**Background**

Walkers and travellers want to film from the air without carrying a special case. We want to sell them a foldable camera quadcopter that fits a jacket pocket, opens by hand and flies itself steadily. In many countries the rules become stricter above 250 g, so mass matters as much as size. We plan 30,000 a year.

**Goals**

- Take-off mass, with battery: 250 g.
- Folded, it goes into a pouch 165 x 120 x 65 mm inside.
- It hovers for 0.36 h on one charge, with a tenth of the charge left for landing.
- It takes 4K video. The pilot tilts the view in flight from level to at least 70 degrees down.
- It holds its place by satellite, and low over the ground also by sight.
- Control range in the open is at least 500 m.
- The user changes the battery without tools, and a broken blade with one small hand tool. Blades of the two turning directions can be told apart.

**Constraints**

- A hard landing puts 10 N upward or 8 N sideways on the lowest point under one front rotor.
- A hand may push an opened arm on past its end position with 14 N at the rotor.
- It flies in dry weather at 0 to 40 °C.
- Video goes on a microSD card, 15 x 11 x 1 mm, which the user can reach. The battery charges from a common 5 V USB supply.
- Ex-works cost aim: US$75, with battery and without remote control.
- We are a consumer electronics firm with our own assembly and test lines. Contract suppliers in the region offer machining, casting, sheet metal, composites, plastics and rubber, springs and turned parts, surface treatment, printed circuits, motors and cells.

The designer's answer:

**What the mass and the pouch decide**

250 g weighs 2.45 N. Four rotors of 120 mm sweep 0.0452 m², so ideal hover power is 2.45^1.5 / √(2 x 1.225 x 0.0452) = 11.5 W. With a figure of merit of 0.55, 72% in motors and bridges, and 5 W for electronics, that makes about 34 W. Rotors of 100 mm would need 40 W and give only 0.30 h. Rotors of 140 mm would reach over the corners of the nose, which lie about 65 mm from the motor axes. So 120 mm it is, with motors 190 mm apart across and 150 mm along. The open craft measures 310 x 270 mm over its discs.

Rigid arms would make the body about 209 mm wide even without blades, so the arms must fold. A rigid propeller on a folded front arm would still stick out behind: turned along the arm, it makes the package about 181 mm long, and the pouch takes 165. The blades therefore pivot too, and lie back along the arms.

**Arms that pass over each other**

With all arms at one height, front and rear arms would lie side by side when folded. That adds about a beam's width, 10 mm, to each side and brings the package to some 123 mm, over the limit. I put the front arms 28 mm above the rear ones. The top of a folded rear rotor then passes 4.7 mm under the front arm, but only 0.3 mm under the body's hinge lug, a gap to be checked on the first mouldings. Folded, the craft is 145 x 102 x 58 mm.

The high front arms need legs to reach the ground; the rear stands on two feet on the belly. The price is a fixed order: the legs swing through the room of the open rear arms, so the rear arms fold first and open last.

**A hinge that holds itself open**

A locking catch on each arm would be one more thing to operate. Instead, a spring in the arm's hinge tube presses a keyed cam on a track that is steep near both stops, so the arm snaps to the nearer one. The spring has 0.9 mm wire, three coils of 5 mm mean diameter and 1.4 mm of compression, which gives 24 N. The steep track rises 0.75 mm in 14 degrees, or 3.1 mm per radian, so the arm is held with about 74 N mm before friction. Thrust acts parallel to the hinge axis, and the motor's reaction torque is 13 N mm at most.

The tube turns on a 4 mm journal above and a 6.2 mm one below, about 11 mm apart. A landing force of 10 N, 86 mm out, puts 10 x 86 / 11 = 78 N sideways on each. The upper journal bends with 1.6 mm of lever: 125 N mm over 6.3 mm³, or 20 MPa, about half of what plain ABS bears. But the corner at its root is drawn sharp, and such a notch can double the stress. The root needs a radius, and the shim a bore that clears it, before the landing trial. A sideways knock toward the folded position overcomes the detent and the arm gives way.

**Rotors**

Hover takes about 5.2 W at each shaft. At 10,000 rpm that is 5 mN m, against the 7.5 mN m for which a 1503 outrunner is rated. Full thrust is 1.3 N per rotor, 2.1 times the weight in all. Direct drive saves gears and their mass.

At 14,000 rpm a blade of about 1 g pulls with 62 N. I let two M2 shoulder screws per hub carry it, and the plates only set the blades' height. The pull acts 3.2 mm above the bell, so 200 N mm tries to tip the screw. Drawn down with 600 N, its 3.2 mm shoulder stays seated to about 330 N mm. Ordinary screws have no such shoulder, so these are cold headed from bolt steel, thread rolled and hardened to class 10.9. Clockwise blades and their arms carry a small pip.

**Battery and current**

Two 1,820 mAh pouch cells in series give 7.4 V and 13.5 Wh. One cell's voltage would double the current in wires that must bend round the hinges. Full thrust takes 4 x 3.9 = 15.6 A for the motors; the cells are rated for 15 x 1.82 = 27 A. The pack slides in at the tail between rails, and two latches moulded into its cap hold it. The cap also houses fuse, protection and USB charger. A thermistor between the cells lets the charger heed their temperature.

**One tilt axis for the camera**

A three-axis brushless gimbal gives the steadiest picture, but its motors and drivers cost mass and money that we don't have. The cost aim decides for one servo axis. A gyro in the camera module lets software level the roll.

A 2 g servo of 20 N mm drives the head through 22 and 28 teeth, which gives 25 N mm. A torsion spring that takes up the play needs at most 2.7 N mm, and the 4 g head very little. Four silicone dampers hang the carrier at an estimated 75 Hz. Hover turns the rotors at 167 Hz, so roughly a quarter of their shake should pass.

**Boards round the battery**

The flight board lies above the pack, where the battery's connector and all the motor leads reach it. The satellite receiver sits higher still, under the plastic crown and over a 0.2 mm aluminium shield. The video board lies in the belly with its card slot at the side. Its 1 W processor warms an aluminium spreader over open vents; dry-weather use allows these, and unsealed motors. The flow sensor looks down through a clear window.

For range, the control radio has an amplifier, and its aerial stands in the left front leg, away from the boards. The Wi-Fi aerial stands in the right one.

**Shapes that a mould can make**

At 30,000 a year, with this mass and cost, machined or laminated structure loses to injection moulding. Body, deck and camera housings are ABS. Arms, arm covers, hubs and blades are nylon with 30% glass, for stiffness in thin walls. The battery case is flame-retardant PC-ABS. Most structural walls are 0.85 to 1 mm thick; the main body's are 1.3 mm.

A closed hollow arm would trap its core. Each arm is a channel open below, closed by a screwed tray, and the front trays include the legs. The main body needs two side slides and one for the battery mouth. Where two tools shut on each other over some length, the edges lean by 3 degrees or more.

Spreader and shield are blanked from strip, and the springs are wound from wire. Motors, servo, cells, connectors, camera, receiver and small screws are bought.

**Wires through a turning joint**

Three phase wires and two lamp leads run in every arm, with a coaxial lead in the front ones. They weave across the arm, pass outside the hinge tube and leave by a window in the barrel. Folding by 120 degrees at a radius of 4.65 mm takes 9.7 mm of the weave's 12 mm of slack. The camera lead leaves through a hollow trunnion and makes a loose loop, so that it doesn't bridge the dampers.

**Assembly and service**

Arms and camera head are built first, on the bench. The camera carrier is drawn into the main body by its dampers' tails. Then come the video board from below, and deck and flight board from above. The front right arm goes in before the belly closes, because its Wi-Fi lead plugs in below. The belly cover traps the rear arms. After the front left arm, all arm leads are soldered, and the top shell closes the front hinges. Propellers go on after the motors' directions are checked, and the battery last. To change a blade, the user undoes its screw with the hex key we supply, and fits the new, coated screw that comes with the spare blade.

**Check against the brief**

- Mass 250 g: missed as drawn. The pieces add up to just over 249 g. Twelve motor leads of about 0.13 m, at 2 g a metre, add 3 g, the other leads about 2 g and spare lengths 1 g. That makes 255 g, without the small parts on the boards, which aren't drawn. The main body's walls, still 1.3 mm in the model, must become thinner before release; by how much has to be worked out from a full list of masses. Walls of 1 mm would save 27.4 x 0.3 / 1.3 = 6 g at the very most, so other pieces may have to give as well. It costs stiffness round the hinges, so the landing and hand trials come after it.
- Pouch: met by the drawn sizes, 145 x 102 x 58 mm in 165 x 120 x 65 mm; that the rear rotors pass the 0.3 mm gap under the hinge lugs is to be tested. First the tolerances of body, shim, arm, motor and blade screw have to be added up; if they exceed the gap, the lugs' underside must rise.
- Hover 0.36 h: missed as drawn, since 255 g takes about 35 W: 13.5 x 0.9 / 35 = 0.35 h. At 250 g it is 13.5 x 0.9 / 34 = 0.36 h, with nothing in hand, and to be tested. The efficiencies behind the 34 W are assumed, so motor and rotor have to be measured on a stand; if they fall short, the electronics' 5 W or the mass must drop further.
- 4K video: not shown. The bought module and processor are 4K types, but levelling the roll crops the picture; how many spare pixels the sensor needs for that has to be worked out. Tilt: met, 80 degrees against 70.
- Holding place, and 500 m range: to be tested.
- Battery change and blade marking: met, by two latches that fingers press and by the pips. Blade change: to be tested. One hex key does it, but it also takes thread locker, and the screws hold only if the user tightens them fully. A slack one could throw its blade at someone, so every blade screw has dry locker coated on its thread, each spare blade comes with a new one, and the key we supply slips at the torque that gives 600 N, but only when tightening, since locker can make a screw harder to undo than to fit. With a usual friction factor of 0.2 that is about 0.2 x 600 x 2 = 240 N mm. Before release the exact torque has to be found by measuring the pull in coated screws, and the hubs then spun at full speed behind a screen.
- Landing: to be tested. 8 N on the foot gives 6 MPa at the leg's root, and 10 N about 25 MPa in the arm's beam; the joint between cover and arm needs the trial.
- Hand on an open arm: to be tested. 14 N at 78 mm presses with about 90 N on the stop, 12 mm from the axis.
- 0 to 40 °C: to be tested, above all the video processor in the heat and the hover time at 0 °C, where the cells give less energy. Dry weather: met.
- microSD and USB: to be tested with a card and a charging plug. An opening alone holds neither, so a socket stands behind each. The card socket's mouth lies 22 - 20.2 = 1.8 mm inside the body's side. A locked card stands about 1 mm out of it, so it ends 0.8 mm deep, where a fingernail can push it. The USB socket stands 5 mm high on the battery board and ends 65 - 59.8 - 5 = 0.2 mm inside the cap's face. The two weigh about 0.8 g.
- US$75: not costed. A parts list with suppliers' prices, the moulds' share and the cost of assembly and test has to settle it before release. Moulded structure, the single tilt axis and one lamp board for all arms serve it.

design.py (build123d, millimetres) builds the pieces and their assembly, and ends with product, the parts list, where each made piece names the folder of its shop programs. Part 1 of 3:

FILE: design.py
"""Folding GPS camera quadcopter of the 250 g class, unfolded, camera level. The nose points to -y."""

import math
from bisect import bisect
from functools import cache
from itertools import accumulate

from build123d import *


CUT, KEEP = Mode.SUBTRACT, Mode.INTERSECT
SIDES = (1, -1)

# Mouldings and their screws
WALL, BODY_WALL, SHELL_WALL, BELLY_WALL, ARM_WALL, COVER_WALL, RIB = 1, 1.3, 0.95, 0.9, 0.9, 0.85, 0.9
LIP_GAP, LIP_H = 0.15, 1.2
CORNER_R, FOOT_R = 0.5, 0.3  # inside corners between walls, and at the foot of a rib or boss
SHUT_OFF, VESTIGE = 3.5, 0.65  # the lean of an edge along which two tools shut; the room before a gate's vestige
SMALL = dict(d=1.4, pilot=1.1, clear=1.6, boss=3.2, head=3.1)
LARGE = dict(d=1.7, pilot=1.35, clear=1.9, boss=3.8, head=3.7)

# Axes
MOTOR_X, MOTOR_Y, PROP_R = 95, 75, 60
FRONT_HINGE, REAR_HINGE = (27.5, -35, 34.3), (32.5, 35, 6.3)  # z: the arm's underside
FRONT_L, REAR_L = (math.hypot(MOTOR_X - x, MOTOR_Y - abs(y)) for x, y, z in (FRONT_HINGE, REAR_HINGE))
FRONT_SWEEP, REAR_SWEEP = (math.degrees(math.atan2(MOTOR_Y - abs(y), MOTOR_X - x)) for x, y, z in (FRONT_HINGE, REAR_HINGE))
FRONT_FOLD, REAR_FOLD = 111, 120
TILT_Y, TILT_Z, TILT_RANGE = -67, 24.3, 80

# Body: half outlines from nose to tail, as (x, y, corner radius)
SEAM_Z, RIM_Z, NOSE_Z, LUG_Z = 8.6, 44.3, 34, 29.9
NOSE_Y, TAIL_Y, BAND_DRAFT = -80, 54, 1.5
FLOOR_Z = 12.5
FLOOR_WINDOWS = [(-13, 13, -43.6, -32.5), (-17.5, 17.5, -29, -15.5), (-8, 8, -12, 23.5), (-8, 8, 30.5, 49), (11, 17.5, 12, 44), (-17.5, -11, 12, 44), (11, 17.5, -0.8, 5.4), (-17.5, -11, -0.8, 5.4)]
RUNNER_X, GUIDE_Z, GUIDE_GAP = 9, 18, 0.25  # the rails under and beside the battery
SHELL_TABS = [(-7, 7, NOSE_Y - 1, NOSE_Y + 4), *((side * 20, side * 40, y, y + 7) for side in SIDES for y in (-64, -9, 12, 42))]
BAND = [(18.5, NOSE_Y, 4), (31, -69, 5), (33.8, -41, 30), (33.8, -30, 7), (23.9, -17, 14), (23.9, 0, 60), (25.4, 22, 60), (25.4, 52.4, 4), (20, 60, 3)]
HULL_TOP = [(19.7, -70, 1.4), (23.2, -60, 10), (23.2, 0, 60), (24.7, 22, 60), (24.7, 52.4, 4), (19.3, 60, 3)]
HULL_FOOT = [(19.4, -47.5, 1.4), (21.8, -42, 8), (22.2, 0, 60), (24.2, 22, 60), (24.2, 52.4, 4), (18.8, 60, 3)]
CHIN_RAMP = (-58, -52)
HAUNCH = [(19, 7, 0), (38.6, 29.5, 7), (38.6, 39.5, 7), (30, 53.6, 4), (19, 53.6, 0)]
HAUNCH_TOP, HAUNCH_SLOPE = 29, 0.15  # its roof, carried on to x = 0
BELLY = [(19.5, -47.5, 3.2), HULL_FOOT[1], (22.2, -1, 20), (23.3, 11.9, 3), *HAUNCH[1:4]]
ROOF = [(-84, 46.2, -0.7), (-64, 49.3, -2.7), (-44, 51.3, -4.5), (-24, 51.9, -4.9), (-4, 51.9, -4.9), (16, 51.7, -4.9), (36, 50.9, -4.7), (56, 49, -4)]  # y, middle z, rise at ARCH_X
KEEL = [(-52, 5.7, 1.2), (-34, 4.5, 1.2), (-16, 3.7, 1.2), (2, 3, 1.2), (20, 2.1, 1.1), (38, 1.5, 1.1), (56, 1.8, 1.1)]
ARCH_X = 37
HINGE_ROOF = (48.6, 0.19)  # the middle of the roof's wall over a front hinge, and its fall
CROWN_BASE = 42
CROWN = [(-77.7, 17.5, 46.6, 6), (-68, 21.5, 50.5, 3.6), (-56, 21.5, 52.9, 2.7), (-42, 21.3, 54.5, 2.4), (-24, 20.8, 55.3, 3.2), (-2, 20.3, 55.4, 5.2), (16, 20.3, 55.6, 5.8), (32, 20, 54.5, 5.8), (44, 19.5, 51.8, 5), (51.5, 19, 47.4, 4.5)]  # y, half width, top, fullness
FOOT_X, FOOT_Y, FOOT_W, FOOT_L = 23, 36, 3, 11
BELLY_FLOOR = 2.9  # inside the belly's wall under a rear hinge
RECESS_X, RECESS_Y = 18.2, (-78.9, -45.5)
SHELF_X, SHELF_Z, SHELF_WINDOW, BULKHEAD_Z = 10.5, 40, (-3.5, 3.5, -75, -49), 30.5
GRILLE_W, GRILLE_H, GRILLE_PITCH = 12.4, 9.1, 1.2
BUTTON_Y, BUTTON_D, BUTTON_Z, BUTTON_TRAVEL, BUTTON_FLOAT = -29, 8, 52, 0.3, 0.35
VENT_ROWS, VENT_L, VENT_W, VENT_PITCH, VENT_COUNT = (-27, -12, 3), 12, 1.4, 3.2, 9
CARD_Y, CARD_W, CARD_EDGE = -22.4, 14, 20.2  # microSD, 11 wide

# Screw places, mirrored to both sides
NOSE_SCREW, TAIL_SCREW, DRIVER_D = (26.6, -47.5), (15, 48), 4.4
NOSE_JOINT, NOSE_FLOOR = RIM_Z - 1.4, 2  # where the two bosses meet, and what the head bears on
BELLY_SCREWS = [(15.5, -40.6, 7.9), (28.6, 45.2, 6.5)]  # z: where the two bosses meet
FLIGHT_POST, FLIGHT_LUG, FLIGHT_BOSS, DECK_LUG = (16, -32.5), (20.7, 3), (16, 39.5), (21.3, 42.5)
FLIGHT_SCREWS = [FLIGHT_POST, FLIGHT_LUG, FLIGHT_BOSS]
VIDEO_SCREWS = [(15.6, 8.5), (15.6, -12.2)]
SPREADER_SCREW = (11.5, -4)
FLOW_SCREW = (7.5, 27)
GPS_Y, GPS_PITCH = 5, 23

# Boards and modules
DECK_Z, DECK_T, DECK_RIB, DECK_EAR, DECK_X, DECK_Y = 35, 1, 1.7, 2.3, 17.6, (-9.5, 51.5)
FLIGHT_Z, FLIGHT_T, FLIGHT_X, FLIGHT_Y = 39, 1, 19.5, (-36, 48.6)
FLIGHT_TONGUE, FLIGHT_EAR = (11, 43.8), (22.4, 2.4)
VIDEO_Z, VIDEO_T, VIDEO_X, VIDEO_Y = 9.9, 0.8, 18.8, (-37, 12)  # z: the side with the parts, which faces down
CHIP_W, CHIP_T, PAD_T, SPREADER_T = 10, 0.9, 0.8, 0.61
SPREADER_Z = VIDEO_Z - CHIP_T - PAD_T
FLOW_Z, FLOW_T, WINDOW_D, WINDOW_Z = 9.4, 0.8, 7, 3.4
GPS_Z, GPS_T, GPS_W, SHIELD_T = 48.6, 0.8, 28, 0.2
SWITCH_H, PLUNGER_D, PLUNGER_H, PLUNGER_GRIP = 1.6, 2, 4.3, 1.8
SH_DEPTH, SH_H, SH_OUT, SH_IN = 4.25, 2.9, 2, 0.7  # JST SH, 1 mm pitch
# sockets: pins, x and y of the mouth, the way along y that it faces
FLIGHT_SOCKETS = dict(servo=(4, -8, FLIGHT_Y[0] + SH_IN, -1), link=(5, 8.6, FLIGHT_Y[0] + SH_IN, -1), gps=(6, 0, -17, -1))
VIDEO_SOCKETS = dict(link=(5, 7.3, VIDEO_Y[0] + SH_IN, -1), flow=(4, 0, VIDEO_Y[1] - SH_IN, 1))
CAMERA_SOCKET, STACK_H = (0, -32), 0.6  # Hirose BM23, 16 pins at 0.35 mm
BAROMETER = (13, 5)
FLIGHT_COAX, VIDEO_COAX = (-16, 9.6), (14.5, -33.5)  # U.FL
PAD_X, PAD_Y, PAD_STEPS = 17.8, (-25, 33), (0, 4, 8, 11.8, 13.6)  # front, rear; three phases and two lamp pads for each arm
LAMP_PADS = (-4.6, 1.2)
ANTENNA_L, ANTENNA_W, ANTENNA_T = 34, 4, 0.6
LEAD_FORK, FORK_GAP = (18.8, -38.1), 1.2  # holds a front arm's leads
WIRE_WAY = (20.5, 25.4, 33, 39.2)  # for a rear arm's leads
PHASE_D, LAMP_LEAD_D, COAX_D, CAMERA_LEAD_D = 1, 0.5, 0.8, 1.4

# Arms, along x from the hinge, z from the underside
ARM_H, ARM_HALF, ARM_SEAM, ARM_SLOPE = 11.7, 5.2, 2.6, 0.145
BARREL_R, BARREL_H, POD_R, POD_H = 6.5, 10.8, 9.5, 8.8
KNEE, KNEE_HALF = 12.7, 4.2
LEG_TOP, LEG_TIP = (3.7, 12.55, 4.05), (4.9, 10.1, 3)  # from and to beyond the motor, half width
LEG_RIBS, LEG_RIB_Y, BARREL_WEB = [(-21, -5.5, 5), (-6, 7, 3.7)], 3.1, 60  # from and to beyond the motor, top
ARM_SEAMS, ROOT_SEAM, SEAM_W, SEAM_DEPTH = (23, 17), 9, 0.4, 0.22  # on a front arm, before the motor; on a rear arm, from the hinge
WIRE_WINDOW, WINDOW_SILL, WINDOW_TOP = (88, 270), 4.6, 9.1  # the leads clear both of its edges, open and folded
PIP_D, PIP_H, PIP_BACK = 1.6, 0.3, 13  # marks the clockwise blades and their arms
MOTOR_SEAT, MOTOR_PLATE = 6.4, 1.2
COVER_SCREW, COVER_SCREW_END, COVER_PAD = 13, 14.5, 2.4
LAMP_BACK, LENS_L, LENS_W, LAMP_T = 28.5, 7, 3, 0.8

# Hinge and fold detent, from the arm's underside
SEAT_GAP, HINGE_PLAY = 0.35, 0.1
STOP_LEAN = 3  # of a front arm's stops in the main body, along whose edges two tools shut
POST_D, POST_TIP, POST_END, SEAT_D = 4, 3.4, -1.3, 8.6  # upper journal, its stem, and the thrust ring round it
SPIGOT_D, TUBE_R, TUBE_END = 6.2, 3.95, -2.3  # lower journal, and the arm's tube on it
SHIM_D, SHIM_BORE, SHIM_T = 9, 4.3, 0.8
CAM_TIP, CAM_FLOOR, CAM_DISC, CAM_D, CAM_BORE = -0.6, -0.8, (1.15, 2.1), 6, 3.7
EAR_W, EAR_R, EAR_TOP = 2, 4.4, 3
CAM_FACET, CAM_STEEP, CAM_CLICK, CAM_SLOPE = 10, 14, 0.75, 0.018  # degrees of the lobe's tip; degrees and lift of the click; lift a degree beyond it
SPRING_WIRE, SPRING_D, SPRING_L, SPRING_FREE, SPRING_COILS = 0.9, 5.9, 7.3, 8.7, 3

# Motor, size 1503; z from the underside of its base
BELL_R, BELL_Z, BELL_H, BELL_TAPPED, BELL_RELIEF = 9.4, 2.9, 7, 2.4, 0.55
BASE_R, BASE_T, MOTOR_PCD = 7.6, 1.9, 11
STATOR_R, STATOR_Z, STATOR_H, TEETH, POLES = 7.5, 3.3, 3, 9, 12
LINKS_Z = (STATOR_Z - 0.9, STATOR_Z - 0.1)
SHAFT_D, BEARING_D, BEARING_W, BEARING_Z = 2, 5, 2.3, (0, 4.7)  # the bearings' tube ends below the bell's screw bosses

# Propeller; z from the top of the bell
PIVOT_X, HUB_END, HUB_R, HUB_POST = 4.5, 3, 4.2, 3.1
HUB_T, HUB_GAP, CAP_T, CAP_SINK = 2, 2.4, 2.1, 0.8
ROOT_R, ROOT_T, SHOULDER_D = 2.7, 2.1, 3.2
BLADE_HEAD_D, BLADE_HEAD_H, BLADE_THREAD, BLADE_PITCH, BLADE_SHANK = 4.2, 1.3, 2, 0.4, 2.4
BLADE_SWING, BLADE_STOW, REAR_STOW = (99, 111), 88, 3  # ahead and back; folded for the case; the rear pairs then turned off the body
ROOT_Z = HUB_T + HUB_GAP / 2
# radius, leading edge, trailing edge, middle z, pitch angle, thickness, thickness of the trailing edge, camber
BLADE = [(8, 2.6, -2.6, 3.2, 0, 2, 1.2, 0), (12, 3.5, -4, 3.3, 15, 1.7, 0.55, 0.1), (16, 5.2, -6.4, 3.5, 20, 1.3, 0.35, 0.5), (21, 6.4, -8.4, 3.6, 18.5, 1.1, 0.3, 0.9), (30, 6.8, -9.2, 3.7, 13.2, 1, 0.3, 1),
         (40, 6.2, -8.6, 3.8, 9.3, 0.95, 0.3, 0.9), (50, 4.8, -7.2, 3.9, 6.8, 0.9, 0.3, 0.65), (56.5, 2.6, -5.6, 4, 5.2, 0.9, 0.3, 0.35), (PROP_R, -0.6, -3.8, 4.1, 4, 0.7, 0.3, 0.05)]
BLADE_NOSE, BLADE_TAPER = 0.7, 1.1  # a cambered plate of the least wall that fills: the lengths over which its nose rounds off and its tail thins

# Camera; the head's sizes from the tilt axis
HEAD_X, HEAD_R, HEAD_CORNER, BEZEL_Y, BEZEL_X, BEZEL_Z = 10.2, 8.2, 3, 11, 9.3, 7.95
LENS_D, LENS_RING, BEZEL_RIBS, RIB_PITCH, RIB_STEP = 7, 10, 7, 0.62, 0.2  # M7 x 0.35 lens
HEAD_SCREW, SENSOR_Y, HOLDER_W = (6.9, 4.9), 1.6, 8
CARRIER_Z, CARRIER_T, CARRIER_X, CARRIER_Y, CARRIER_NOTCH = 33, 1.4, 17, (-77, -47.3), 0.4
PLATE_X, CHEEK_X, CHEEK_Z, CHEEK_STEP, CHEEK_WALL = (10.45, 11.8), 16, 12.9, 0.8, 1.1
SLOT_W, SLOT_H, SLOT_Z = 1.9, 3.6, 23.4
CHEEK_SCREWS = [(-60.6, 15.8), (-58.7, 30.6)]  # y, z
CHEEK_BOSS_X = 13.7
CHEEK_LEAN = 3  # of its open top, along which two tools shut
CARRIER_WINDOW, PLATE_WINDOW = (-3, 3, -73, -53), (-57.5, -50, 16, 28)  # in its top, and in its left plate
MODULE, GEAR_TEETH, PINION_TEETH, GEAR_X = 0.5, 28, 22, (12, 14.1)
PRESS, JOURNAL_PLAY, BACKLASH = 0.08, 0.1, 0.06
JOURNAL_D, STUB_D, STUB_FLATS, STUB_X = 6, 4.8, 3.8, 8
GEAR_HUB_R, GEAR_WEB_X, TRUNNION_END = 3.2, 13, 14.7
BIAS_WIRE, BIAS_R, BIAS_PITCH, BIAS_COILS, BIAS_WOUND = 0.3, 3.7, 0.32, 4.5, 200  # the tilt spring, wound so many degrees with the camera level
BIAS_X, BIAS_BEND, BIAS_TANG, BIAS_LEG, BIAS_LEAVES, PEG_D = 13.2, 1.2, 0.9, 8.2, 72, 1.4
SERVO_DROP, SERVO_W, SERVO_H, SERVO_X, SERVO_SHAFT, SERVO_NECK = 1.7, 6.4, 13.7, (-5, 10.4), 3, 5.6
SERVO_Y, SERVO_Z = TILT_Y + math.sqrt((MODULE * (GEAR_TEETH + PINION_TEETH) / 2) ** 2 - SERVO_DROP**2), TILT_Z - SERVO_DROP
SERVO_SCREWS, SERVO_EAR = [(-2.6, -49.4), (3, -49.4)], 1.2
DAMPERS, DAMPER_NECK, DAMPER_WAIST, DAMPER_Z, DAMPER_TAIL = [(7, -72), (7, -56)], 2.6, 1.5, 34.5, 3.6
CABLE_HOLES = [(-14.2, TILT_Y), (-8.3, -49.9)]  # camera, servo

# Battery
PACK_Z, PACK_X, PACK_H, PACK_Y, PACK_WALL, PACK_DRAFT = 24.4, 19.1, 20.4, -9.9, 0.9, 0.55
CELL_W, CELL_T, CELL_L, CELL_R, FOAM_T = 34, 8.2, 62, 2, 8
BAND_Y, BAND_W, BAND_T, BARRIER_T, BEAD_D, BEAD_L = 38, 12, 1.5, 0.25, 1.2, 4
FLANGE_Y, FLANGE_T = TAIL_Y + 0.15, 1
CAP_X, CAP_Z, CAP_Y = 21.5, (11.5, 46.8), 65
LATCH_H, LATCH_T, LATCH_BARB, LATCH_TIP, LATCH_CATCH, LATCH_ROOT = 12, 1.3, 0.6, 45.1, 47.4, 63.6
LATCH_SIDE, LATCH_SLIT, LATCH_STOP, LATCH_SWING = CAP_X + 0.3, 2, 0.55, 3.3
CHARGER_Y, CHARGER_T, CHARGER_X, CHARGER_Z = 59, 0.8, 18.2, (14.2, 44.4)
CHARGER_SCREW, USB_Z, GAUGE_Z, GAUGE_PITCH = (14.8, 31), 18.5, 36, 4
CHARGER_POSTS = [(x, z) for x in (-10, 10) for z in (USB_Z, 42)]
CELL_PADS = [(-14.5, 20), (14.5, 20), (-14.5, 25)]  # plus, minus, middle
CELL_TABS = [CELL_PADS[0], (CELL_PADS[1][0], 25.7), CELL_PADS[2]]  # where their leads begin: the lower cell's plus, the upper cell's minus, and its plus
STRAP_TABS, STRAP_T = [CELL_PADS[1], CELL_TABS[2]], 0.3  # the series strap, from the lower cell's minus to the upper cell's plus
BEAD_PADS = [(-16.6, 27.9), (-14.8, 27.9)]
PLUG_X, PLUG_H, PLUG_Y, PLUG_PITCH = 7, 4, (43.6, 48.6), 3.2
TAIL_GATE_X, TAIL_GATE_W = 12, 5  # main body and top shell are fed at the tail, on either side of their rim


# ---------------------------------------------------------------- sketches and features

def polar(r, angle, centre=(0, 0)):
    return centre[0] + r * math.cos(math.radians(angle)), centre[1] + r * math.sin(math.radians(angle))


def lean(height, angle):
    return abs(height) * math.tan(math.radians(angle))


def pair(*places):
    """Each place, and its mirror image across x = 0."""
    return [(side * p[0], *p[1:]) for p in places for side in SIDES]


def whole(half):
    """The closed outline of a half that runs from nose to tail on the +x side."""
    return [*half, *((-x, y, r) for x, y, r in reversed(half))]


def oblong(x0, x1, y0, y1, r=0):
    (x0, x1), (y0, y1) = sorted((x0, x1)), sorted((y0, y1))
    return [(x0, y0, r), (x1, y0, r), (x1, y1, r), (x0, y1, r)]


def belt(circles, z=0):
    """The face inside a line drawn anticlockwise round circles (x, y, r); a negative r is a hollow curve."""
    ahead = [*circles[1:], circles[0]]
    normals = [math.degrees(math.atan2(b[1] - a[1], b[0] - a[0]) - math.acos((a[2] - b[2]) / math.dist(a[:2], b[:2]))) for a, b in zip(circles, ahead)]
    edges = []
    for k, (a, b) in enumerate(zip(circles, ahead)):
        before, after = normals[k - 1], normals[k]
        turn = (after - before) % 360 if a[2] > 0 else -((before - after) % 360)
        if a[2]:
            edges.append(Edge.make_three_point_arc(*((*polar(a[2], before + turn * f, a), z) for f in (0, 0.5, 1))))
        edges.append(Edge.make_line((*polar(a[2], after, a), z), (*polar(b[2], after, b), z)))
    return Face(Wire(edges))


def outline(corners, z=0, inset=0):
    """The face inside a polygon of corners (x, y, radius), drawn in by inset."""
    if sum(a[0] * b[1] - a[1] * b[0] for a, b in zip(corners, [*corners[1:], corners[0]])) < 0:
        corners = corners[::-1]
    circles = []
    for k, (x, y, r) in enumerate(corners):
        here = Vector(x, y)
        u, v = (here - Vector(corners[k - 1][:2])).normalized(), (Vector(corners[(k + 1) % len(corners)][:2]) - here).normalized()
        way = math.copysign(1, u.cross(v).Z)
        radius = way * max(r - way * inset, 0.2) if r else 0
        centre = here + Vector(-u.Y - v.Y, u.X + v.X) * ((inset + radius) / (1 + u.dot(v)))
        circles.append((centre.X, centre.Y, radius))
    return belt(circles, z)


def pad(corners, z0, z1, draft=0, inset=0, on=Plane.XY, mode=Mode.ADD):
    """An outline raised from z0 to z1, narrowing by its draft."""
    if not draft:
        return extrude(on * outline(corners, z0, inset), z1 - z0, dir=on.z_dir, mode=mode)
    return loft([on * outline(corners, z0, inset), on * outline(corners, z1, inset + lean(z1 - z0, draft))], ruled=True, mode=mode)


def rounds(places, z0, z1, d, draft=0, on=Plane.XY, mode=Mode.ADD):
    """Bosses or holes of diameter d at z1, wider toward z0 by their draft."""
    feet = [Plane(on.from_local_coords((p[0], p[1], z0)), x_dir=on.x_dir, z_dir=on.z_dir * math.copysign(1, z1 - z0)).location for p in places]
    with Locations(*feet):
        stand = (Align.CENTER, Align.CENTER, Align.MIN)
        if draft:
            Cone(d / 2 + lean(z1 - z0, draft), d / 2, abs(z1 - z0), align=stand, mode=mode)
        else:
            Cylinder(d / 2, abs(z1 - z0), align=stand, mode=mode)


def turned(profile, at=Location(), mode=Mode.ADD):
    """A profile of (r, z) revolved about the z axis of at."""
    section = at * Plane.XZ.location * Face(Wire.make_polygon([(r, z, 0) for r, z in profile]))
    return revolve(section, Axis(at.position, Plane(at).z_dir), mode=mode)


def seats(places, z0, z1, d, lead=0.3, on=Plane.XY, draft=0):
    """Blind holes from their mouth at z0 to z1, with a lead-in."""
    way, taper = math.copysign(1, z1 - z0), lean(z1 - z0, draft) / 2
    profile = [(0, z0), (d / 2 + lead, z0), (d / 2 + taper, z0 + way * lead), (d / 2 - taper, z1), (0, z1)]
    add([turned(profile, on.location * Pos(p[0], p[1]), Mode.PRIVATE) for p in places], mode=CUT)


def pilots(places, z0, z1, size, on=Plane.XY):
    """Cored holes for thread-forming screws."""
    seats(places, z0, z1, size["pilot"], 0.2, on, 0.7)


def level(builder, axis, at):
    """The edges that lie in one plane across an axis."""
    return [e for e in builder.edges() if all(abs((e @ t).dot(axis.direction) - at) < 1e-4 for t in (0, 0.5, 1))]


def creases(builder, hollow=True, y=(-99, 99), z=(-99, 99)):
    """The sharp edges within those bounds that lie in a hollow; or those on a ridge, which in a room are the inside corners of its piece."""
    met = {}
    for face in builder.faces():
        for edge in face.edges().filter_by_position(Axis.Y, *y).filter_by_position(Axis.Z, *z):
            met.setdefault(edge, []).append((face, edge))
    turn = lambda a, b: a[0].normal_at(a[1] @ 0.5).cross(b[0].normal_at(a[1] @ 0.5)).dot(a[1] % 0.5)
    return ShapeList(edge for edge, sides in met.items() if len(sides) == 2 and edge.length > 0.01 and turn(*sides) * (-1 if hollow else 1) > 0.4)


def within(point, bounds):
    (x0, x1), (y0, y1) = sorted(bounds[:2]), sorted(bounds[2:])
    return x0 <= point.X <= x1 and y0 <= point.Y <= y1


def sector(r0, r1, a0, a1):
    """The face of a ring between two angles."""
    inner, outer = ([(*polar(r, a), 0) for a in (a0, (a0 + a1) / 2, a1)] for r in (r0, r1))
    return Face(Wire([Edge.make_three_point_arc(*outer), Edge.make_line(outer[2], inner[2]), Edge.make_three_point_arc(*inner[::-1]), Edge.make_line(inner[0], outer[0])]))


def flowing(rows, count):
    """Rows at even steps, on curves that pass through the given ones and never overshoot."""
    rates = [[(v - u) / (b[0] - a[0]) for u, v in zip(a, b)] for a, b in zip(rows, rows[1:])]
    slopes = [rates[0], *([2 * p * q / (p + q) if p * q > 0 else 0 for p, q in zip(a, b)] for a, b in zip(rates, rates[1:])), rates[-1]]
    out = []
    for i in range(count):
        s = rows[0][0] + (rows[-1][0] - rows[0][0]) * i / (count - 1)
        k = min(bisect([r[0] for r in rows], s) - 1, len(rows) - 2)
        h = rows[k + 1][0] - rows[k][0]
        t = (s - rows[k][0]) / h
        out.append([(1 + 2 * t) * (1 - t) ** 2 * a + t * (1 - t) ** 2 * h * p + t * t * (3 - 2 * t) * b + t * t * (t - 1) * h * q for a, b, p, q in zip(rows[k], rows[k + 1], slopes[k], slopes[k + 1])])
    return out


def arch(y, z, rise, base):
    """A section across the body: a shallow curve at z, closed at the height base."""
    x = ARCH_X + 5
    edge = z + rise * (x / ARCH_X) ** 2
    curve = Edge.make_bezier((-x, y, edge), (0, y, 2 * z - edge), (x, y, edge))
    return Face(Wire([curve, *Wire.make_polygon([(x, y, edge), (x, y, base), (-x, y, base), (-x, y, edge)], close=False).edges()]))


def hump(y, half, top, fullness):
    """A section of the crown: half a superellipse on CROWN_BASE."""
    turns = [k * math.pi / 400 for k in range(401)]
    fine = [Vector(half * math.copysign(abs(math.cos(t)) ** (2 / fullness), math.cos(t)), y, CROWN_BASE + (top - CROWN_BASE) * round(math.sin(t), 12) ** (2 / fullness)) for t in turns]
    run = [0, *accumulate((b - a).length for a, b in zip(fine, fine[1:]))]
    spots = [(bisect(run, s := run[-1] * k / 20) - 1, s) for k in range(1, 20)]
    points = [fine[0], *(fine[i] + (fine[i + 1] - fine[i]) * ((s - run[i]) / (run[i + 1] - run[i])) for i, s in spots), fine[-1]]
    return Face(Wire([Edge.make_spline(points, parameters=list(range(21))), Edge.make_line(fine[-1], fine[0])]))


ACROSS = Plane.YZ  # sketches in (y, z), raised along x
ALONG = Plane((0, 0, 0), x_dir=(1, 0, 0), z_dir=(0, -1, 0))  # sketches in (x, z), raised toward the nose


def trim_tail(y, z, draft):
    """Cuts off what lies behind a plane through y and z, which leans back by its draft."""
    split(bisect_by=Plane((0, y, z), z_dir=(0, *polar(1, -draft))), keep=Keep.BOTTOM)


# ---------------------------------------------------------------- body

def hinge_plane(front, side):
    """Where an open arm lies: origin on its hinge, at its underside, x along it."""
    (x, y, z), sweep = (FRONT_HINGE, -FRONT_SWEEP) if front else (REAR_HINGE, REAR_SWEEP)
    along = polar(1, sweep)
    return Plane((side * x, y, z), x_dir=(side * along[0], along[1], 0), z_dir=(0, 0, 1))


def fold_way(front, side):
    """1 if the arm folds anticlockwise, seen from above."""
    return side if front else -side


def fold_angle(front):
    return FRONT_FOLD if front else REAR_FOLD


def arm_slot(front, side, z0, z1, draft):
    """The room that an arm sweeps. Its two straight sides are the stops."""
    way, fold, reach, least = fold_way(front, side), fold_angle(front), 24, 0.6
    half = ARM_HALF + 0.03 - lean(ARM_SEAM + SEAT_GAP, draft - least)  # however they lean, they meet the arm at its seam
    stop = lambda angle, hand: [polar(half, angle + hand * 90, polar(u, angle)) for u in (0, reach)][::-hand]
    corners = [*stop(0, -1), polar(reach + 8, fold / 2), *stop(fold, 1)]
    with BuildPart(mode=Mode.PRIVATE) as slot:
        pad([(x, way * y, 0) for x, y in corners], z0, z1, -draft)
        for k in range(2):
            loft([belt([(0, 0, BARREL_R + 0.3 + grow), (*polar(6, way * fold * k), half - 0.13 + grow)], z) for z, grow in ((z0, 0), (z1, lean(z1 - z0, least)))], ruled=True)
    add(hinge_plane(front, side).location * slot.part, mode=CUT)


def stop_ribs(front, side, z0, z1):
    """Taken from the room beside an arm's slot: a rib behind each stop."""
    way, on = fold_way(front, side), hinge_plane(front, side)
    folded = Plane(on.location * Rot(0, 0, way * fold_angle(front)))
    for plane, reach, hand in ((on, (4.5, 12), -way), (folded, (13, 19.5), way)):
        pad(oblong(*reach, hand * (ARM_HALF - 0.3), hand * (ARM_HALF + 1.3 + 0.7 * (front and hand == way))), z0 - on.origin.Z, z1 - on.origin.Z, -0.55, on=plane, mode=CUT)


def cam_lift(front):
    """How far the cam has risen at the middle of the fold, where the arm goes over centre."""
    return CAM_CLICK + CAM_SLOPE * (fold_angle(front) / 2 - CAM_STEEP)


def cam_flank(z):
    """The angle from a lobe's middle at which its steep flank has the height z."""
    return CAM_FACET + (z - CAM_TIP - CAM_SLOPE * CAM_FACET) * CAM_STEEP / CAM_CLICK


def ramps(knots, base):
    """Two opposite ramps about z, between the height base and the knots (angle, z)."""
    for turn in (90, 270):
        loft([Rot(0, 0, turn + angle) * Plane.XZ.location * outline(oblong(1.2, 4, base, z)) for angle, z in knots], ruled=True)


def hinge_spigot(front, side, foot):
    """The lower journal, screwed from below to the post."""
    fold, on = fold_angle(front), hinge_plane(front, side)
    rise = [(cam_flank(z), z) for z in (CAM_FLOOR - 0.1, CAM_TIP + CAM_SLOPE * CAM_FACET + CAM_CLICK)]
    track = [*rise, (fold / 2, CAM_TIP + cam_lift(front)), *((fold - angle, z) for angle, z in reversed(rise))]
    with BuildPart(mode=Mode.PRIVATE) as spigot:
        ramps([(fold_way(front, side) * angle, z) for angle, z in track], CAM_FLOOR - 0.3)
        rounds([(0, 0)], foot, CAM_FLOOR, SPIGOT_D + 3)
        turned([(0, foot), (SPIGOT_D / 2, foot), (SPIGOT_D / 2, CAM_TIP + 0.6), (SPIGOT_D / 2 - 0.15, CAM_TIP + 2), (CAM_BORE / 2, CAM_TIP + 2), (CAM_BORE / 2, CAM_FLOOR - 0.1),
                (POST_TIP / 2 + 0.03, CAM_FLOOR - 0.2), (POST_TIP / 2 + 0.03, POST_END), (0, POST_END)], mode=KEEP)
    add(on.location * spigot.part)
    head, clear, seat = LARGE["head"] / 2, LARGE["clear"] / 2, POST_END - 1
    turned([(0, foot - 2), (head + 0.05, foot - 2), (head, seat), (clear, seat), (clear, POST_END), (0, POST_END)], on.location, CUT)


def hinge_post(front, side, roof, slope):
    """The upper journal in its ribbed thrust ring, under a roof that falls outward. Its stem reaches down to the spigot, so that the screw takes the spring's force."""
    on, thrust, land = hinge_plane(front, side), BARREL_H + SHIM_T, CAM_DISC[1] + SPRING_L
    top = roof - on.origin.Z + 1.5
    with BuildPart(mode=Mode.PRIVATE) as post:
        turned([(0, POST_END), (POST_TIP / 2 - 0.3, POST_END), (POST_TIP / 2, POST_END + 0.3), (POST_TIP / 2 + lean(land - POST_END, 0.55), land - 0.5), (POST_D / 2, land - 0.1),
                (POST_D / 2, thrust), (SEAT_D / 2, thrust), (SEAT_D / 2 + lean(top - thrust, 0.6), top), (0, top)])
        for start in range(0, 360, 90):
            loft([Pos(0, 0, z) * sector(POST_D / 2 + 0.05 + grow, SEAT_D / 2 - WALL - grow, start + 9 + 30 * grow, start + 81 - 30 * grow) for z, grow in ((thrust, 0), (top, lean(top - thrust, 0.6)))], ruled=True, mode=CUT)
        pilots([(0, 0)], POST_END, POST_END + 5.6, LARGE)
    add((on.location * post.part).split(Plane((on.origin.X, on.origin.Y, roof), z_dir=(side * slope, 0, 1)), keep=Keep.BOTTOM))


@cache
def band_skin(wall=0.0):
    """The upper part of the body: nose, front hinge lugs and waist."""
    top = RIM_Z + bool(wall)
    with BuildPart() as band:
        pad(whole(BAND), top, LUG_Z - 2, BAND_DRAFT, wall - lean(top - RIM_Z, BAND_DRAFT))
        pad([(-90, 60, 0), (-90, NOSE_Z, 0), (CHIN_RAMP[0], NOSE_Z, 5), (CHIN_RAMP[1], LUG_Z, 5), (70, LUG_Z, 0), (70, 60, 0)], -40, 40, inset=wall, on=ACROSS, mode=KEEP)
        if not wall:
            flanks = [f for f in band.faces() if abs(f.normal_at().Z) < 0.1]
            fillet([e for f in flanks for e in f.edges() if e.bounding_box().max.Z < NOSE_Z + 0.1], 1.1)
        elif wall == BODY_WALL:
            fillet(creases(band, False, z=(0, RIM_Z)), CORNER_R)
        trim_tail(TAIL_Y - wall, RIM_Z, 0.55 * bool(wall))
    return band.part


@cache
def hull_skin(wall=0.0):
    """The tub under the band; its front leans forward to form the flanks of the camera recess."""
    with BuildPart() as hull:
        loft([outline(whole(HULL_FOOT), SEAM_Z, wall), outline(whole(HULL_TOP), NOSE_Z + WALL / 2 + wall, wall)], ruled=True)
        if wall:
            split(bisect_by=Plane.XY.offset(FLOOR_Z + wall))
        trim_tail(TAIL_Y - wall, RIM_Z, 0.55 * bool(wall))
    return hull.part


@cache
def haunch_skin(wall=0.0):
    """The two bulges that hold the rear hinges."""
    with BuildPart() as haunch:
        pad(HAUNCH, SEAM_Z - bool(wall), HAUNCH_TOP, 1.5, wall)
        split(bisect_by=Plane((0, 0, HAUNCH_TOP - wall), z_dir=(HAUNCH_SLOPE, 0, 1)), keep=Keep.BOTTOM)
        fillet([e for e in haunch.faces().sort_by(Axis.Z)[-1].edges() if e.center().X > HAUNCH[0][0] + 3], 2.2 - wall)
        mirror(about=Plane.YZ)
    return haunch.part


def grille_plane(side):
    """On the corner face of the nose: origin at the rim, y up the face, z outward."""
    a, b = (Vector(side * x, y, RIM_Z) for x, y, r in BAND[:2])
    along = (b - a).normalized() * side
    out = along.cross(Vector(0, 0, 1)) - Vector(0, 0, lean(1, BAND_DRAFT))
    return Plane((a + b) / 2 - along * 0.2 * side, x_dir=along, z_dir=out)


def grille_outline(side, top=0):
    x, taper = GRILLE_W / 2, 0.5  # its sides lean, for the tools that shut in its notch
    return [(side * u, v, 0) for u, v in ((-x, top), (taper - x, 1.7 - GRILLE_H), (-0.5, -GRILLE_H), (x - 1, -GRILLE_H), (x - taper, 0.8 - GRILLE_H), (x, top))]


def grille_notch(side):
    pad(grille_outline(side, 0.5), -BODY_WALL - 0.05, 0.5, on=grille_plane(side), mode=CUT)


def card_slot(z0, z1):
    pad(oblong(-24, -19, CARD_Y - CARD_W / 2, CARD_Y + CARD_W / 2), z0, z1, mode=CUT)


def upright(half, z):
    """In (x, z): a shape of that half width at z, whose sides lean in toward the top, for two tools to shut along them."""
    return whole([(half + lean(z - SEAM_Z + 2, SHUT_OFF), SEAM_Z - 2, 0), (half - lean(RIM_Z - z, SHUT_OFF), RIM_Z, 0)])


def camera_recess():
    """Its back is sunk into the bulkhead, between two leaning edges."""
    with BuildPart(mode=Mode.PRIVATE) as recess:
        pad(oblong(-RECESS_X, RECESS_X, *RECESS_Y, 1), SEAM_Z - 1, SHELF_Z, 0.7)
        fillet(level(recess, Axis.Z, SHELF_Z), CORNER_R)
        with BuildPart(mode=KEEP):
            pad(upright(RECESS_X, FLOOR_Z + BODY_WALL), -RECESS_Y[1], 1.5 - RECESS_Y[1], on=ALONG)
            pad(oblong(-20, 20, NOSE_Y, RECESS_Y[1] - 1.5), SEAM_Z - 2, RIM_Z)
    add(recess.part, mode=CUT)


def underfloor():
    """The room between the battery's floor and the belly cover."""
    front, tail = RECESS_Y[1] + BODY_WALL + 0.1, TAIL_Y - BODY_WALL
    waist = [(x - BODY_WALL, y, r) for x, y, r in HULL_FOOT[2:4]]
    with BuildPart(mode=Mode.PRIVATE) as room:
        pad(whole([(19.4, front, 1), (20.7, -41.5, 4), *waist, (waist[-1][0], 50.6, 2), (21.7, tail, 1)]), SEAM_Z - 1, FLOOR_Z, 1)
        fillet(level(room, Axis.Z, FLOOR_Z), CORNER_R)
    add(room.part, mode=CUT)


def rear_wire_way(side):
    pad(oblong(side * WIRE_WAY[0], side * WIRE_WAY[1], *WIRE_WAY[2:], 1), SEAM_Z - 1, 17, SHUT_OFF, -0.3, mode=CUT)


def tail_openings():
    """The mouth of the battery tunnel, with its latch notches, and the notch for the battery's socket."""
    x, h, latch, tab = PACK_X + 0.25, PACK_H / 2 + 0.2, LATCH_SIDE + 0.02, LATCH_H / 2 + 0.25
    mouth = whole([(x, -h, 1.5), (x, -tab, 0), (latch, -tab, 0), (latch, tab, 0), (x, tab, 0), (x, h, 1.5)])
    pad([(u, PACK_Z + v, r) for u, v, r in mouth], -TAIL_Y - 1, -TAIL_Y + BODY_WALL + 0.4, on=ALONG, mode=CUT)
    pad(oblong(-x, x, PACK_Z - h, PACK_Z + h, 1.5), 0.3 - TAIL_Y, -TAIL_Y, -45, on=ALONG, mode=CUT)  # lead-in
    pad(oblong(-PLUG_X - 0.4, PLUG_X + 0.4, FLIGHT_Z + FLIGHT_T - 0.4, RIM_Z + 2), -TAIL_Y - 1, -TAIL_Y + BODY_WALL + 0.4, on=ALONG, mode=CUT)


def pack_inset(y):
    """How much the battery's sleeve has narrowed at y."""
    return lean(FLANGE_Y - y, PACK_DRAFT)


def make_main_body():
    floor = FLOOR_Z + BODY_WALL
    with BuildPart() as room:
        add([band_skin(BODY_WALL), hull_skin(BODY_WALL)])
        # bulkhead behind the camera, and the shelf from which the camera hangs
        back, tilt = RECESS_Y[1] + BODY_WALL + 0.1, lean(SHELF_Z - SEAM_Z, 0.7)
        bulkhead = lambda z: [(RECESS_Y[1] - 0.9, z, 0), (back - tilt, z, 0), (back, SEAM_Z, 0), (RECESS_Y[1] - 0.9 - lean(z - SEAM_Z, 1), SEAM_Z, 0)]
        pad(bulkhead(BULKHEAD_Z), -25, 25, on=ACROSS, mode=CUT)
        fillet(creases(room, False, y=(RECESS_Y[1], TAIL_Y - 4), z=(0, LUG_Z)), CORNER_R)
        with BuildPart(mode=Mode.PRIVATE) as shelf:
            pad(oblong(-20, 20, NOSE_Y - 1, back - tilt - 0.1), SHELF_Z + BODY_WALL, NOSE_Z - 4, -0.6)
            pad(upright(SHELF_X, SHELF_Z + BODY_WALL), 0, 90, on=ALONG, mode=KEEP)
        add(shelf.part, mode=CUT)
        for side in SIDES:
            # rails under and beside the battery, unbroken from the mouth to its nose
            guide = [(side * (PACK_X - pack_inset(y) + GUIDE_GAP + out), y, 0) for y, out in ((PACK_Y, 0), (TAIL_Y, 0), (TAIL_Y, BODY_WALL), (PACK_Y, BODY_WALL))]
            pad(guide, GUIDE_Z, FLOOR_Z, -0.55, mode=CUT)
            fillet(creases(room, False, y=(PACK_Y - 1, TAIL_Y - 4), z=(0, floor + 0.1)), FOOT_R)
        for side in SIDES:
            runner = [(y, PACK_Z - PACK_H / 2 + pack_inset(y) - 0.1, 0) for y in (PACK_Y - 1, TAIL_Y)]
            pad([*runner, (TAIL_Y, FLOOR_Z, 0), (PACK_Y - 1, FLOOR_Z, 0)], side * RUNNER_X, side * (RUNNER_X + 1), on=ACROSS, mode=CUT)
            # lugs for the deck and the flight board
            for (x, y), top in ((DECK_LUG, DECK_Z), (FLIGHT_LUG, FLIGHT_Z - DECK_T)):
                pad(oblong(side * (x - 1.65), side * 27, y - 1.7, y + 1.7, 1.6), top, FLOOR_Z, -0.55, mode=CUT)
            # the fork for a front arm's leads, and its rib
            x, y = LEAD_FORK
            pad(oblong(side * (x - BODY_WALL / 2), side * (x + BODY_WALL / 2), y - FORK_GAP / 2 - BODY_WALL, y + FORK_GAP / 2 + BODY_WALL), RIM_Z - 0.4, FLOOR_Z, -0.55, mode=CUT)
            pad(oblong(side * x, side * 23, y - BODY_WALL / 2, y + BODY_WALL / 2), LUG_Z, FLOOR_Z, -0.55, mode=CUT)
            # what the battery's latch hooks behind
            pad(oblong(side * LATCH_SIDE, side * 27, LATCH_CATCH, TAIL_Y), PACK_Z + LATCH_H / 2 + 1, FLOOR_Z, -0.55, mode=CUT)
            # wall behind the front arm
            pad([(side * x, y, 0) for x, y in ((21.9, -27), (23.2, -27), (23.2, -20.5), (24.4, -20.5), (24.4, -12), (21.9, -12))], RIM_Z - LIP_H - 0.2, LUG_Z, -0.55, mode=CUT)
            stop_ribs(True, side, RIM_Z - LIP_H - 0.3, LUG_Z)
            peg = grille_plane(side).from_local_coords((0, 2 - GRILLE_H, -BODY_WALL - WALL - 1.15))
            rounds([(peg.X, peg.Y)], NOSE_Z, NOSE_Z + 4, 2, mode=CUT)
        rounds(pair(FLIGHT_POST), FLOOR_Z, FLIGHT_Z, LARGE["boss"] - 0.4, 0.55, mode=CUT)
        rounds(pair(NOSE_SCREW), LUG_Z, NOSE_JOINT, LARGE["head"] + 2 * BODY_WALL, 0.6, mode=CUT)
        # the roots of all that stands in the tub are rounded
        fork = LEAD_FORK[1] - 3
        roots = [((NOSE_Y, CHIN_RAMP[0] - 5), (LUG_Z - 1, RIM_Z - 2)),  # shelf
                 ((CHIN_RAMP[1], fork), (LUG_Z + 1, RIM_Z - 2)),  # nose screws' bosses and stop ribs
                 ((fork, FLIGHT_POST[1] + 2.5), (0, LUG_Z - 1)),  # forks and posts
                 ((FLIGHT_LUG[1] - 2.5, FLIGHT_LUG[1] + 2.5), (GUIDE_Z + 2, FLIGHT_Z)),
                 ((DECK_LUG[1] - 2.5, DECK_LUG[1] + 2.5), (0, FLIGHT_Z))]
        for y, z in roots:
            fillet(creases(room, False, y, z), FOOT_R)
    with BuildPart() as hinge_room:
        add(haunch_skin(BODY_WALL))
        pad(whole([(x + 0.5, y, r) for x, y, r in HULL_FOOT]), SEAM_Z + 22, SEAM_Z - 2, 1, -0.05, mode=CUT)
        for side in SIDES:
            stop_ribs(False, side, SEAM_Z - 0.5, HAUNCH_TOP)
    with BuildPart() as body:
        add([band_skin(), hull_skin(), haunch_skin()])
        add([room.part, hinge_room.part], mode=CUT)
        camera_recess()
        underfloor()
        tail_openings()
        for side in SIDES:
            arm_slot(True, side, -SEAT_GAP, ARM_H, STOP_LEAN)
            arm_slot(False, side, ARM_H + 0.25, 0, 0.6)
            hinge_spigot(True, side, LUG_Z + BODY_WALL / 2 - FRONT_HINGE[2])
            hinge_post(False, side, HAUNCH_TOP - HAUNCH_SLOPE * REAR_HINGE[0] - BODY_WALL / 2, HAUNCH_SLOPE)
            rear_wire_way(side)
            grille_notch(side)
            x, y = LEAD_FORK
            pad(oblong(side * (x - 1), side * (x + 1), y - FORK_GAP / 2, y + FORK_GAP / 2), FRONT_HINGE[2] + WINDOW_SILL, RIM_Z, -0.55, mode=CUT)
        # bosses for the belly cover, the video board, its heat spreader and the flow module
        for (x, y, z), top in zip(BELLY_SCREWS, (FLOOR_Z + 0.3, HAUNCH_TOP - HAUNCH_SLOPE * BELLY_SCREWS[1][0] - BODY_WALL / 2)):
            rounds(pair((x, y)), top, z, LARGE["boss"] - 0.2, 0.6)
            pilots(pair((x, y)), z, z + 4.6, LARGE)
        rounds(pair(*VIDEO_SCREWS), floor - 0.2, floor + 0.6, SMALL["boss"], 1)
        for places, z in ((pair(*VIDEO_SCREWS), VIDEO_Z + VIDEO_T), (pair(SPREADER_SCREW), SPREADER_Z), (pair(FLOW_SCREW), FLOW_Z + FLOW_T)):
            rounds(places, FLOOR_Z + 0.3, z, SMALL["boss"], 1)
            pilots(places, z, floor + 0.7, SMALL)
        fillet(creases(body, y=(RECESS_Y[1], FLOW_SCREW[1] + 2), z=(FLOOR_Z - 0.1, FLOOR_Z + 0.1)).filter_by(GeomType.CIRCLE), FOOT_R)
        for place, z in ((DECK_LUG, DECK_Z), (FLIGHT_LUG, FLIGHT_Z - DECK_T), (FLIGHT_POST, FLIGHT_Z)):
            pilots(pair(place), z, z - 5.6, LARGE)
        rounds(pair(NOSE_SCREW), LUG_Z - 1, NOSE_JOINT - NOSE_FLOOR, LARGE["head"], 0.6, mode=CUT)
        rounds(pair(NOSE_SCREW), RIM_Z - 6, RIM_Z, LARGE["clear"], mode=CUT)
        seats(pair(*DAMPERS), SHELF_Z, SHELF_Z + 2, DAMPER_NECK)
        # through the floor: cables, air for the battery, and the driver for the tail screws; through the side: the card
        extrude([outline(oblong(*window, 2), FLOOR_Z - 1) for window in FLOOR_WINDOWS], BODY_WALL + 2, dir=(0, 0, 1), mode=CUT)
        pad(oblong(*SHELF_WINDOW, 2), SHELF_Z - 1, SHELF_Z + 2, mode=CUT)
        rounds(pair(TAIL_SCREW), FLOOR_Z - 1, floor + 1, DRIVER_D, mode=CUT)
        card_slot(SEAM_Z - 1, VIDEO_Z + 0.2)
    return body.part


@cache
def top_skin(wall=0.0):
    """The top shell: an arched roof, and the crown that grows out of it."""
    skirt = 1.1 * wall
    with BuildPart() as top:
        pad(whole(BAND), RIM_Z - 2 * bool(wall), 60, 2, wall and skirt - lean(2, 2))
        loft([arch(y, z - wall * 1.03, rise, CROWN_BASE - 4) for y, z, rise in ROOF], mode=KEEP)
        fillet(top.faces().sort_by(Axis.Z)[-1].edges(), 1.9 - wall)
        trim_tail(TAIL_Y - skirt, RIM_Z, -1)
        if wall == SHELL_WALL:
            fillet(creases(top, False, z=(RIM_Z - 1, 60)), CORNER_R)
    with BuildPart() as crown:
        loft([hump(y, half - wall * 1.03, z - wall * (1.05 + 0.2 * ((y + 12) / 64) ** 4), n) for y, half, z, n in flowing(CROWN, 22)])
        split(bisect_by=Plane.XY.offset(RIM_Z + 0.2))
        add(top.part)
    return crown.part


def gps_screws():
    return pair(*((GPS_PITCH / 2, GPS_Y + way * GPS_PITCH / 2) for way in SIDES))

def make_top_shell():
    with BuildPart() as tabs:
        pad(whole(BAND), RIM_Z, 52, 2, SHELL_WALL / 2)
        add(top_skin(SHELL_WALL / 2), mode=KEEP)
        pad(whole(BAND), RIM_Z + 0.01, RIM_Z - LIP_H, 0, BODY_WALL + LIP_GAP)
        pad(whole(BAND), RIM_Z - LIP_H, 52, 0.6, BODY_WALL + LIP_GAP + RIB, mode=CUT)
        add(Part() + [pad(oblong(*tab), 53, RIM_Z - 2, 0.6, mode=Mode.PRIVATE) for tab in SHELL_TABS], mode=KEEP)
    with BuildPart() as room:
        add(top_skin(SHELL_WALL))
        rounds(gps_screws(), 57, GPS_Z + GPS_T, SMALL["boss"], 0.6, mode=CUT)
        rounds([(0, BUTTON_Y)], 57, BUTTON_Z, BUTTON_D + 2.4, 1, mode=CUT)
        fillet(creases(room, False, z=(BUTTON_Z + 0.1, 60)), FOOT_R)
        rounds(pair(NOSE_SCREW, TAIL_SCREW), 57, RIM_Z - 1, LARGE["boss"], 0.6, mode=CUT)
        # ribs that tie the nose bosses to the hinges and to the roof
        for x, y in pair(NOSE_SCREW):
            pad(oblong(x - RIB / 2, x + RIB / 2, y - 7, FRONT_HINGE[1] - SEAT_D / 2 + SHELL_WALL / 2), RIM_Z - 0.6, 57, -0.55, mode=CUT)
            pad(oblong(x * 0.72, x * 1.25, y - RIB / 2, y + RIB / 2), RIM_Z - 0.6, 57, -0.55, mode=CUT)
        fillet(creases(room, False, y=(-60, FRONT_HINGE[1]), z=(RIM_Z, 60)), FOOT_R)
    with BuildPart() as shell:
        add(top_skin())
        add(room.part, mode=CUT)
        add(tabs.part)
        # the tabs' roots
        fillet([e for e in creases(shell, z=(RIM_Z + 0.1, 60)) if e.length < 20 and any(within(e.center(), tab) for tab in SHELL_TABS)], FOOT_R)
        for side in SIDES:
            arm_slot(True, side, ARM_H + 0.25, 6, 0.6)
            hinge_post(True, side, *HINGE_ROOF)
        for place, z, depth in ((NOSE_SCREW, NOSE_JOINT, 4.6), (TAIL_SCREW, DECK_Z + 2.7, 5.6)):
            rounds(pair(place), RIM_Z + 0.5, z, LARGE["boss"] - 0.2, 0.6)
            pilots(pair(place), z, z + depth, LARGE)
        pilots(gps_screws(), GPS_Z + GPS_T, GPS_Z + GPS_T + 4.5, SMALL)
        seats([(0, BUTTON_Y)], BUTTON_Z, 58, BUTTON_D + 0.35, 0.4)
    return shell.part


@cache
def belly_skin(wall=0.0):
    with BuildPart() as belly:
        pad(whole(BELLY), SEAM_Z, -1, 12, wall * 1.03)
        loft([arch(y, z + wall, rise, SEAM_Z + 3) for y, z, rise in KEEL], mode=KEEP)
        fillet(belly.faces().sort_by(Axis.Z)[0].edges(), 1.8 - wall)
    return belly.part


def make_belly_cover():
    tab_x, tab_y = HULL_FOOT[2][0] - BODY_WALL - 0.35, TAIL_Y - BODY_WALL - 0.25
    with BuildPart() as room:
        add(belly_skin(BELLY_WALL))
        for x, y, z in BELLY_SCREWS:
            rounds(pair((x, y)), 0, z, LARGE["head"] + 1.8, 1, mode=CUT)
        fillet(creases(room, False, z=(0, SEAM_Z - 1)), FOOT_R)
        rounds([(0, FLOW_SCREW[1])], 0, WINDOW_Z, WINDOW_D + 4, mode=CUT)
        for side in SIDES:
            pad(oblong(side * (tab_x - RIB), side * 26, -12, -3), SEAM_Z, 0, -0.6, mode=CUT)
        pad(oblong(-8, 8, tab_y - RIB, 60), SEAM_Z, 0, -0.6, mode=CUT)
        # a rib from foot to foot, and one from each foot to its screw
        (x, y, z), (u, v, _) = REAR_HINGE, BELLY_SCREWS[1]
        pad(oblong(TUBE_R + 0.6 - x, x - TUBE_R - 0.6, y - RIB / 2, y + RIB / 2, FOOT_R), z - SEAT_GAP - 0.2, 0, -0.55, mode=CUT)
        fillet(creases(room, False, y=(y - 2, y + 2), z=(0, z - 1)), FOOT_R)
        for side in SIDES:
            pad([(side * (a + way * RIB / 2), b, 0) for a, b, way in ((FOOT_X, y, -1), (FOOT_X, y, 1), (u, v, 1), (u, v, -1))], z - SEAT_GAP - 0.4, 0, -0.55, mode=CUT)
    with BuildPart() as cover:
        add(belly_skin())
        for x, y in pair((FOOT_X, FOOT_Y)):
            pad(oblong(x - FOOT_W / 2, x + FOOT_W / 2, y - FOOT_L / 2, y + FOOT_L / 2, 1.3), 0, 2.4, -32)
        add(room.part, mode=CUT)
        for tab in (*(oblong(side * (tab_x - RIB), side * tab_x, -12, -3) for side in SIDES), oblong(-8, 8, tab_y - RIB, tab_y)):
            pad(tab, SEAM_Z, SEAM_Z + LIP_H)
        for side in SIDES:
            arm_slot(False, side, -SEAT_GAP, 5, 0.6)
            hinge_spigot(False, side, BELLY_FLOOR - REAR_HINGE[2])
        for x, y, z in BELLY_SCREWS:
            rounds(pair((x, y)), -1, z - 1, LARGE["head"], 1, mode=CUT)
            rounds(pair((x, y)), z - 2, z + 1, LARGE["clear"], mode=CUT)
        with BuildSketch():
            with Locations(*((0, y) for y in VENT_ROWS)), GridLocations(VENT_PITCH, 0, VENT_COUNT, 1):
                SlotOverall(VENT_L, VENT_W, rotation=90)
        extrude(amount=SEAM_Z, mode=CUT)
        rounds([(0, FLOW_SCREW[1])], 0, WINDOW_Z + 1, WINDOW_D + 0.1, mode=CUT)
        rounds(pair(TAIL_SCREW), -1, SEAM_Z - 1, DRIVER_D, mode=CUT)
        card_slot(SEAM_Z - 1, SEAM_Z + 2)
    return cover.part


def make_deck():
    """The frame over the battery. It carries the tail of the flight board, and the board's middle screws pass through its two raised ears."""
    top, (lug_x, lug_y), (ear_x, ear_half) = DECK_Z + DECK_T, DECK_LUG, FLIGHT_EAR
    ear_y, riser = FLIGHT_LUG[1], FLIGHT_LUG[0] - 1.9
    with BuildPart() as deck:
        ear = [(DECK_X, lug_y - 5.5, 1), (lug_x + 2.1, lug_y - 2.3, 1.5), (lug_x + 2.1, lug_y + 2.3, 1.5), (DECK_X, lug_y + 5.5, 1)]
        pad(whole([(DECK_X, DECK_Y[0], 3), *ear, (DECK_X, DECK_Y[1], 2)]), DECK_Z, top)
        for y0, y1 in ((-5.5, 17), (20.5, 44)):
            pad(oblong(-13, 13, y0, y1, 3), DECK_Z, top, mode=CUT)
        for side in SIDES:
            x = FLIGHT_BOSS[0]
            pad(oblong(side * (x - DECK_T / 2), side * (x + DECK_T / 2), DECK_Y[0] + 2, FLIGHT_BOSS[1]), top + DECK_RIB, top, -1.5)
            crank = [(x, DECK_Z), (riser, DECK_Z), (riser + 0.05, FLIGHT_Z - DECK_T), (ear_x, FLIGHT_Z - DECK_T), (ear_x, FLIGHT_Z), (riser - DECK_T + 0.05, FLIGHT_Z), (riser - DECK_T, top), (x, top)]
            with BuildPart(mode=Mode.PRIVATE) as raised:
                pad([(side * u, z, 0) for u, z in crank], -ear_y - 3, -ear_y + 3, on=ALONG)
                pad(oblong(-30, 30, ear_y - ear_half, ear_y + ear_half), FLIGHT_Z, DECK_Z, -SHUT_OFF, mode=KEEP)
            add(raised.part)
            # the corner between the lug and the top shell's screw is thicker
            pad([(side * u, y, r) for u, y, r in ((15, lug_y - 5, 0), (DECK_X, lug_y - 5, 0), (lug_x + 1.9, lug_y - 2.2, 1.3), (lug_x + 1.9, lug_y + 2.2, 1.3), (DECK_X, lug_y + 5, 0), (15, lug_y + 5, 0))], top, DECK_Z + DECK_EAR)
            # a wedge that steadies the battery's nose
            nose = PACK_Z + PACK_H / 2 - pack_inset(0) + 0.15
            pad([(PACK_Y + 2, DECK_Z, 0), (PACK_Y + 2, nose, 0), (0, nose, 0), (6, DECK_Z, 0)], side * 14, side * 15.2, on=ACROSS)
        half = TAIL_SCREW[0] - 2.2
        pad(oblong(-half, half, TAIL_SCREW[1] - DECK_T / 2, TAIL_SCREW[1] + DECK_T / 2), top + DECK_RIB, top, -1.5)
        rounds(pair(FLIGHT_BOSS), top, FLIGHT_Z, LARGE["boss"], 1)
        rounds(pair(TAIL_SCREW), DECK_Z, DECK_Z + 2.7, LARGE["head"] + 1.8, 1)
        rounds(pair(TAIL_SCREW), DECK_Z, DECK_Z + 1.7, LARGE["head"], mode=CUT)
        rounds(pair(TAIL_SCREW, FLIGHT_LUG, DECK_LUG), DECK_Z, FLIGHT_Z, LARGE["clear"], mode=CUT)
        pilots(pair(FLIGHT_BOSS), FLIGHT_Z, DECK_Z, LARGE)
    return deck.part


def grille(side):
    """A corner patch of the nose with its diamond texture; z = 0 is the face of the nose."""
    with BuildPart() as patch:
        pad(grille_outline(side), -BODY_WALL - 0.05, -0.05, inset=0.06)
        with BuildPart(mode=Mode.PRIVATE) as texture:
            for angle in (45, -45):
                across = Plane(Pos(0, -GRILLE_H / 2) * Rot(0, 0, angle) * Plane.XZ.location)
                grooves = [across * outline([(x - 0.35, 0, 0), (x, -0.24, 0), (x + 0.35, 0, 0)], -9) for x in ((k - 6) * GRILLE_PITCH for k in range(13))]
                extrude(grooves, 18, dir=across.z_dir)
            pad(grille_outline(side), -1, 1, inset=0.6, mode=KEEP)
        add(texture.part, mode=CUT)
        pad(oblong(-GRILLE_W / 2 - 0.7, GRILLE_W / 2 + 0.7, CORNER_R + 0.05 - GRILLE_H, -LIP_H - 0.2, 0.5), -BODY_WALL - WALL - 0.05, -BODY_WALL - 0.05)
    return patch.part


def make_right_grille():
    return grille(1)


def make_left_grille():
    return grille(-1)


def make_power_button():
    """Pressed onto the switch's plunger. z = 0 is its flange's top, clear of the shell's collar, so that no tolerance presses the switch."""
    seat, r = FLIGHT_Z + FLIGHT_T + PLUNGER_H - BUTTON_Z + BUTTON_FLOAT, BUTTON_D / 2
    with BuildPart() as button:
        turned([(0, 3.6 - WALL), (r - WALL - 0.1, 3.6 - WALL), (r - WALL, -WALL), (r + 1, -WALL), (r + 1, 0), (r, 0), (r - 0.05, 3.1), (r - 0.5, 3.6), (0, 3.6)])
        rounds([(0, 0)], 3, seat - PLUNGER_GRIP, PLUNGER_D + 1.8, 0.6)
        seats([(0, 0)], seat - PLUNGER_GRIP, seat, PLUNGER_D - PRESS / 2)
    return button.part


def make_flow_window():
    """z = 0 is the underside of its flange."""
    with BuildPart() as window:
        turned([(0, -1.2), (WINDOW_D / 2 - 0.3, -1.2), (WINDOW_D / 2, -0.9), (WINDOW_D / 2, 0), (WINDOW_D / 2 + 1.2, 0), (WINDOW_D / 2 + 1.2, 1), (WINDOW_D / 2 - 1.2, 1), (WINDOW_D / 2 - 1.3, 0), (0, 0)])
    return window.part


# ---------------------------------------------------------------- arms
# Drawn for an arm that folds toward its own +y: front right and rear left. The other two are mirrored.

def arm_length(front):
    return FRONT_L if front else REAR_L
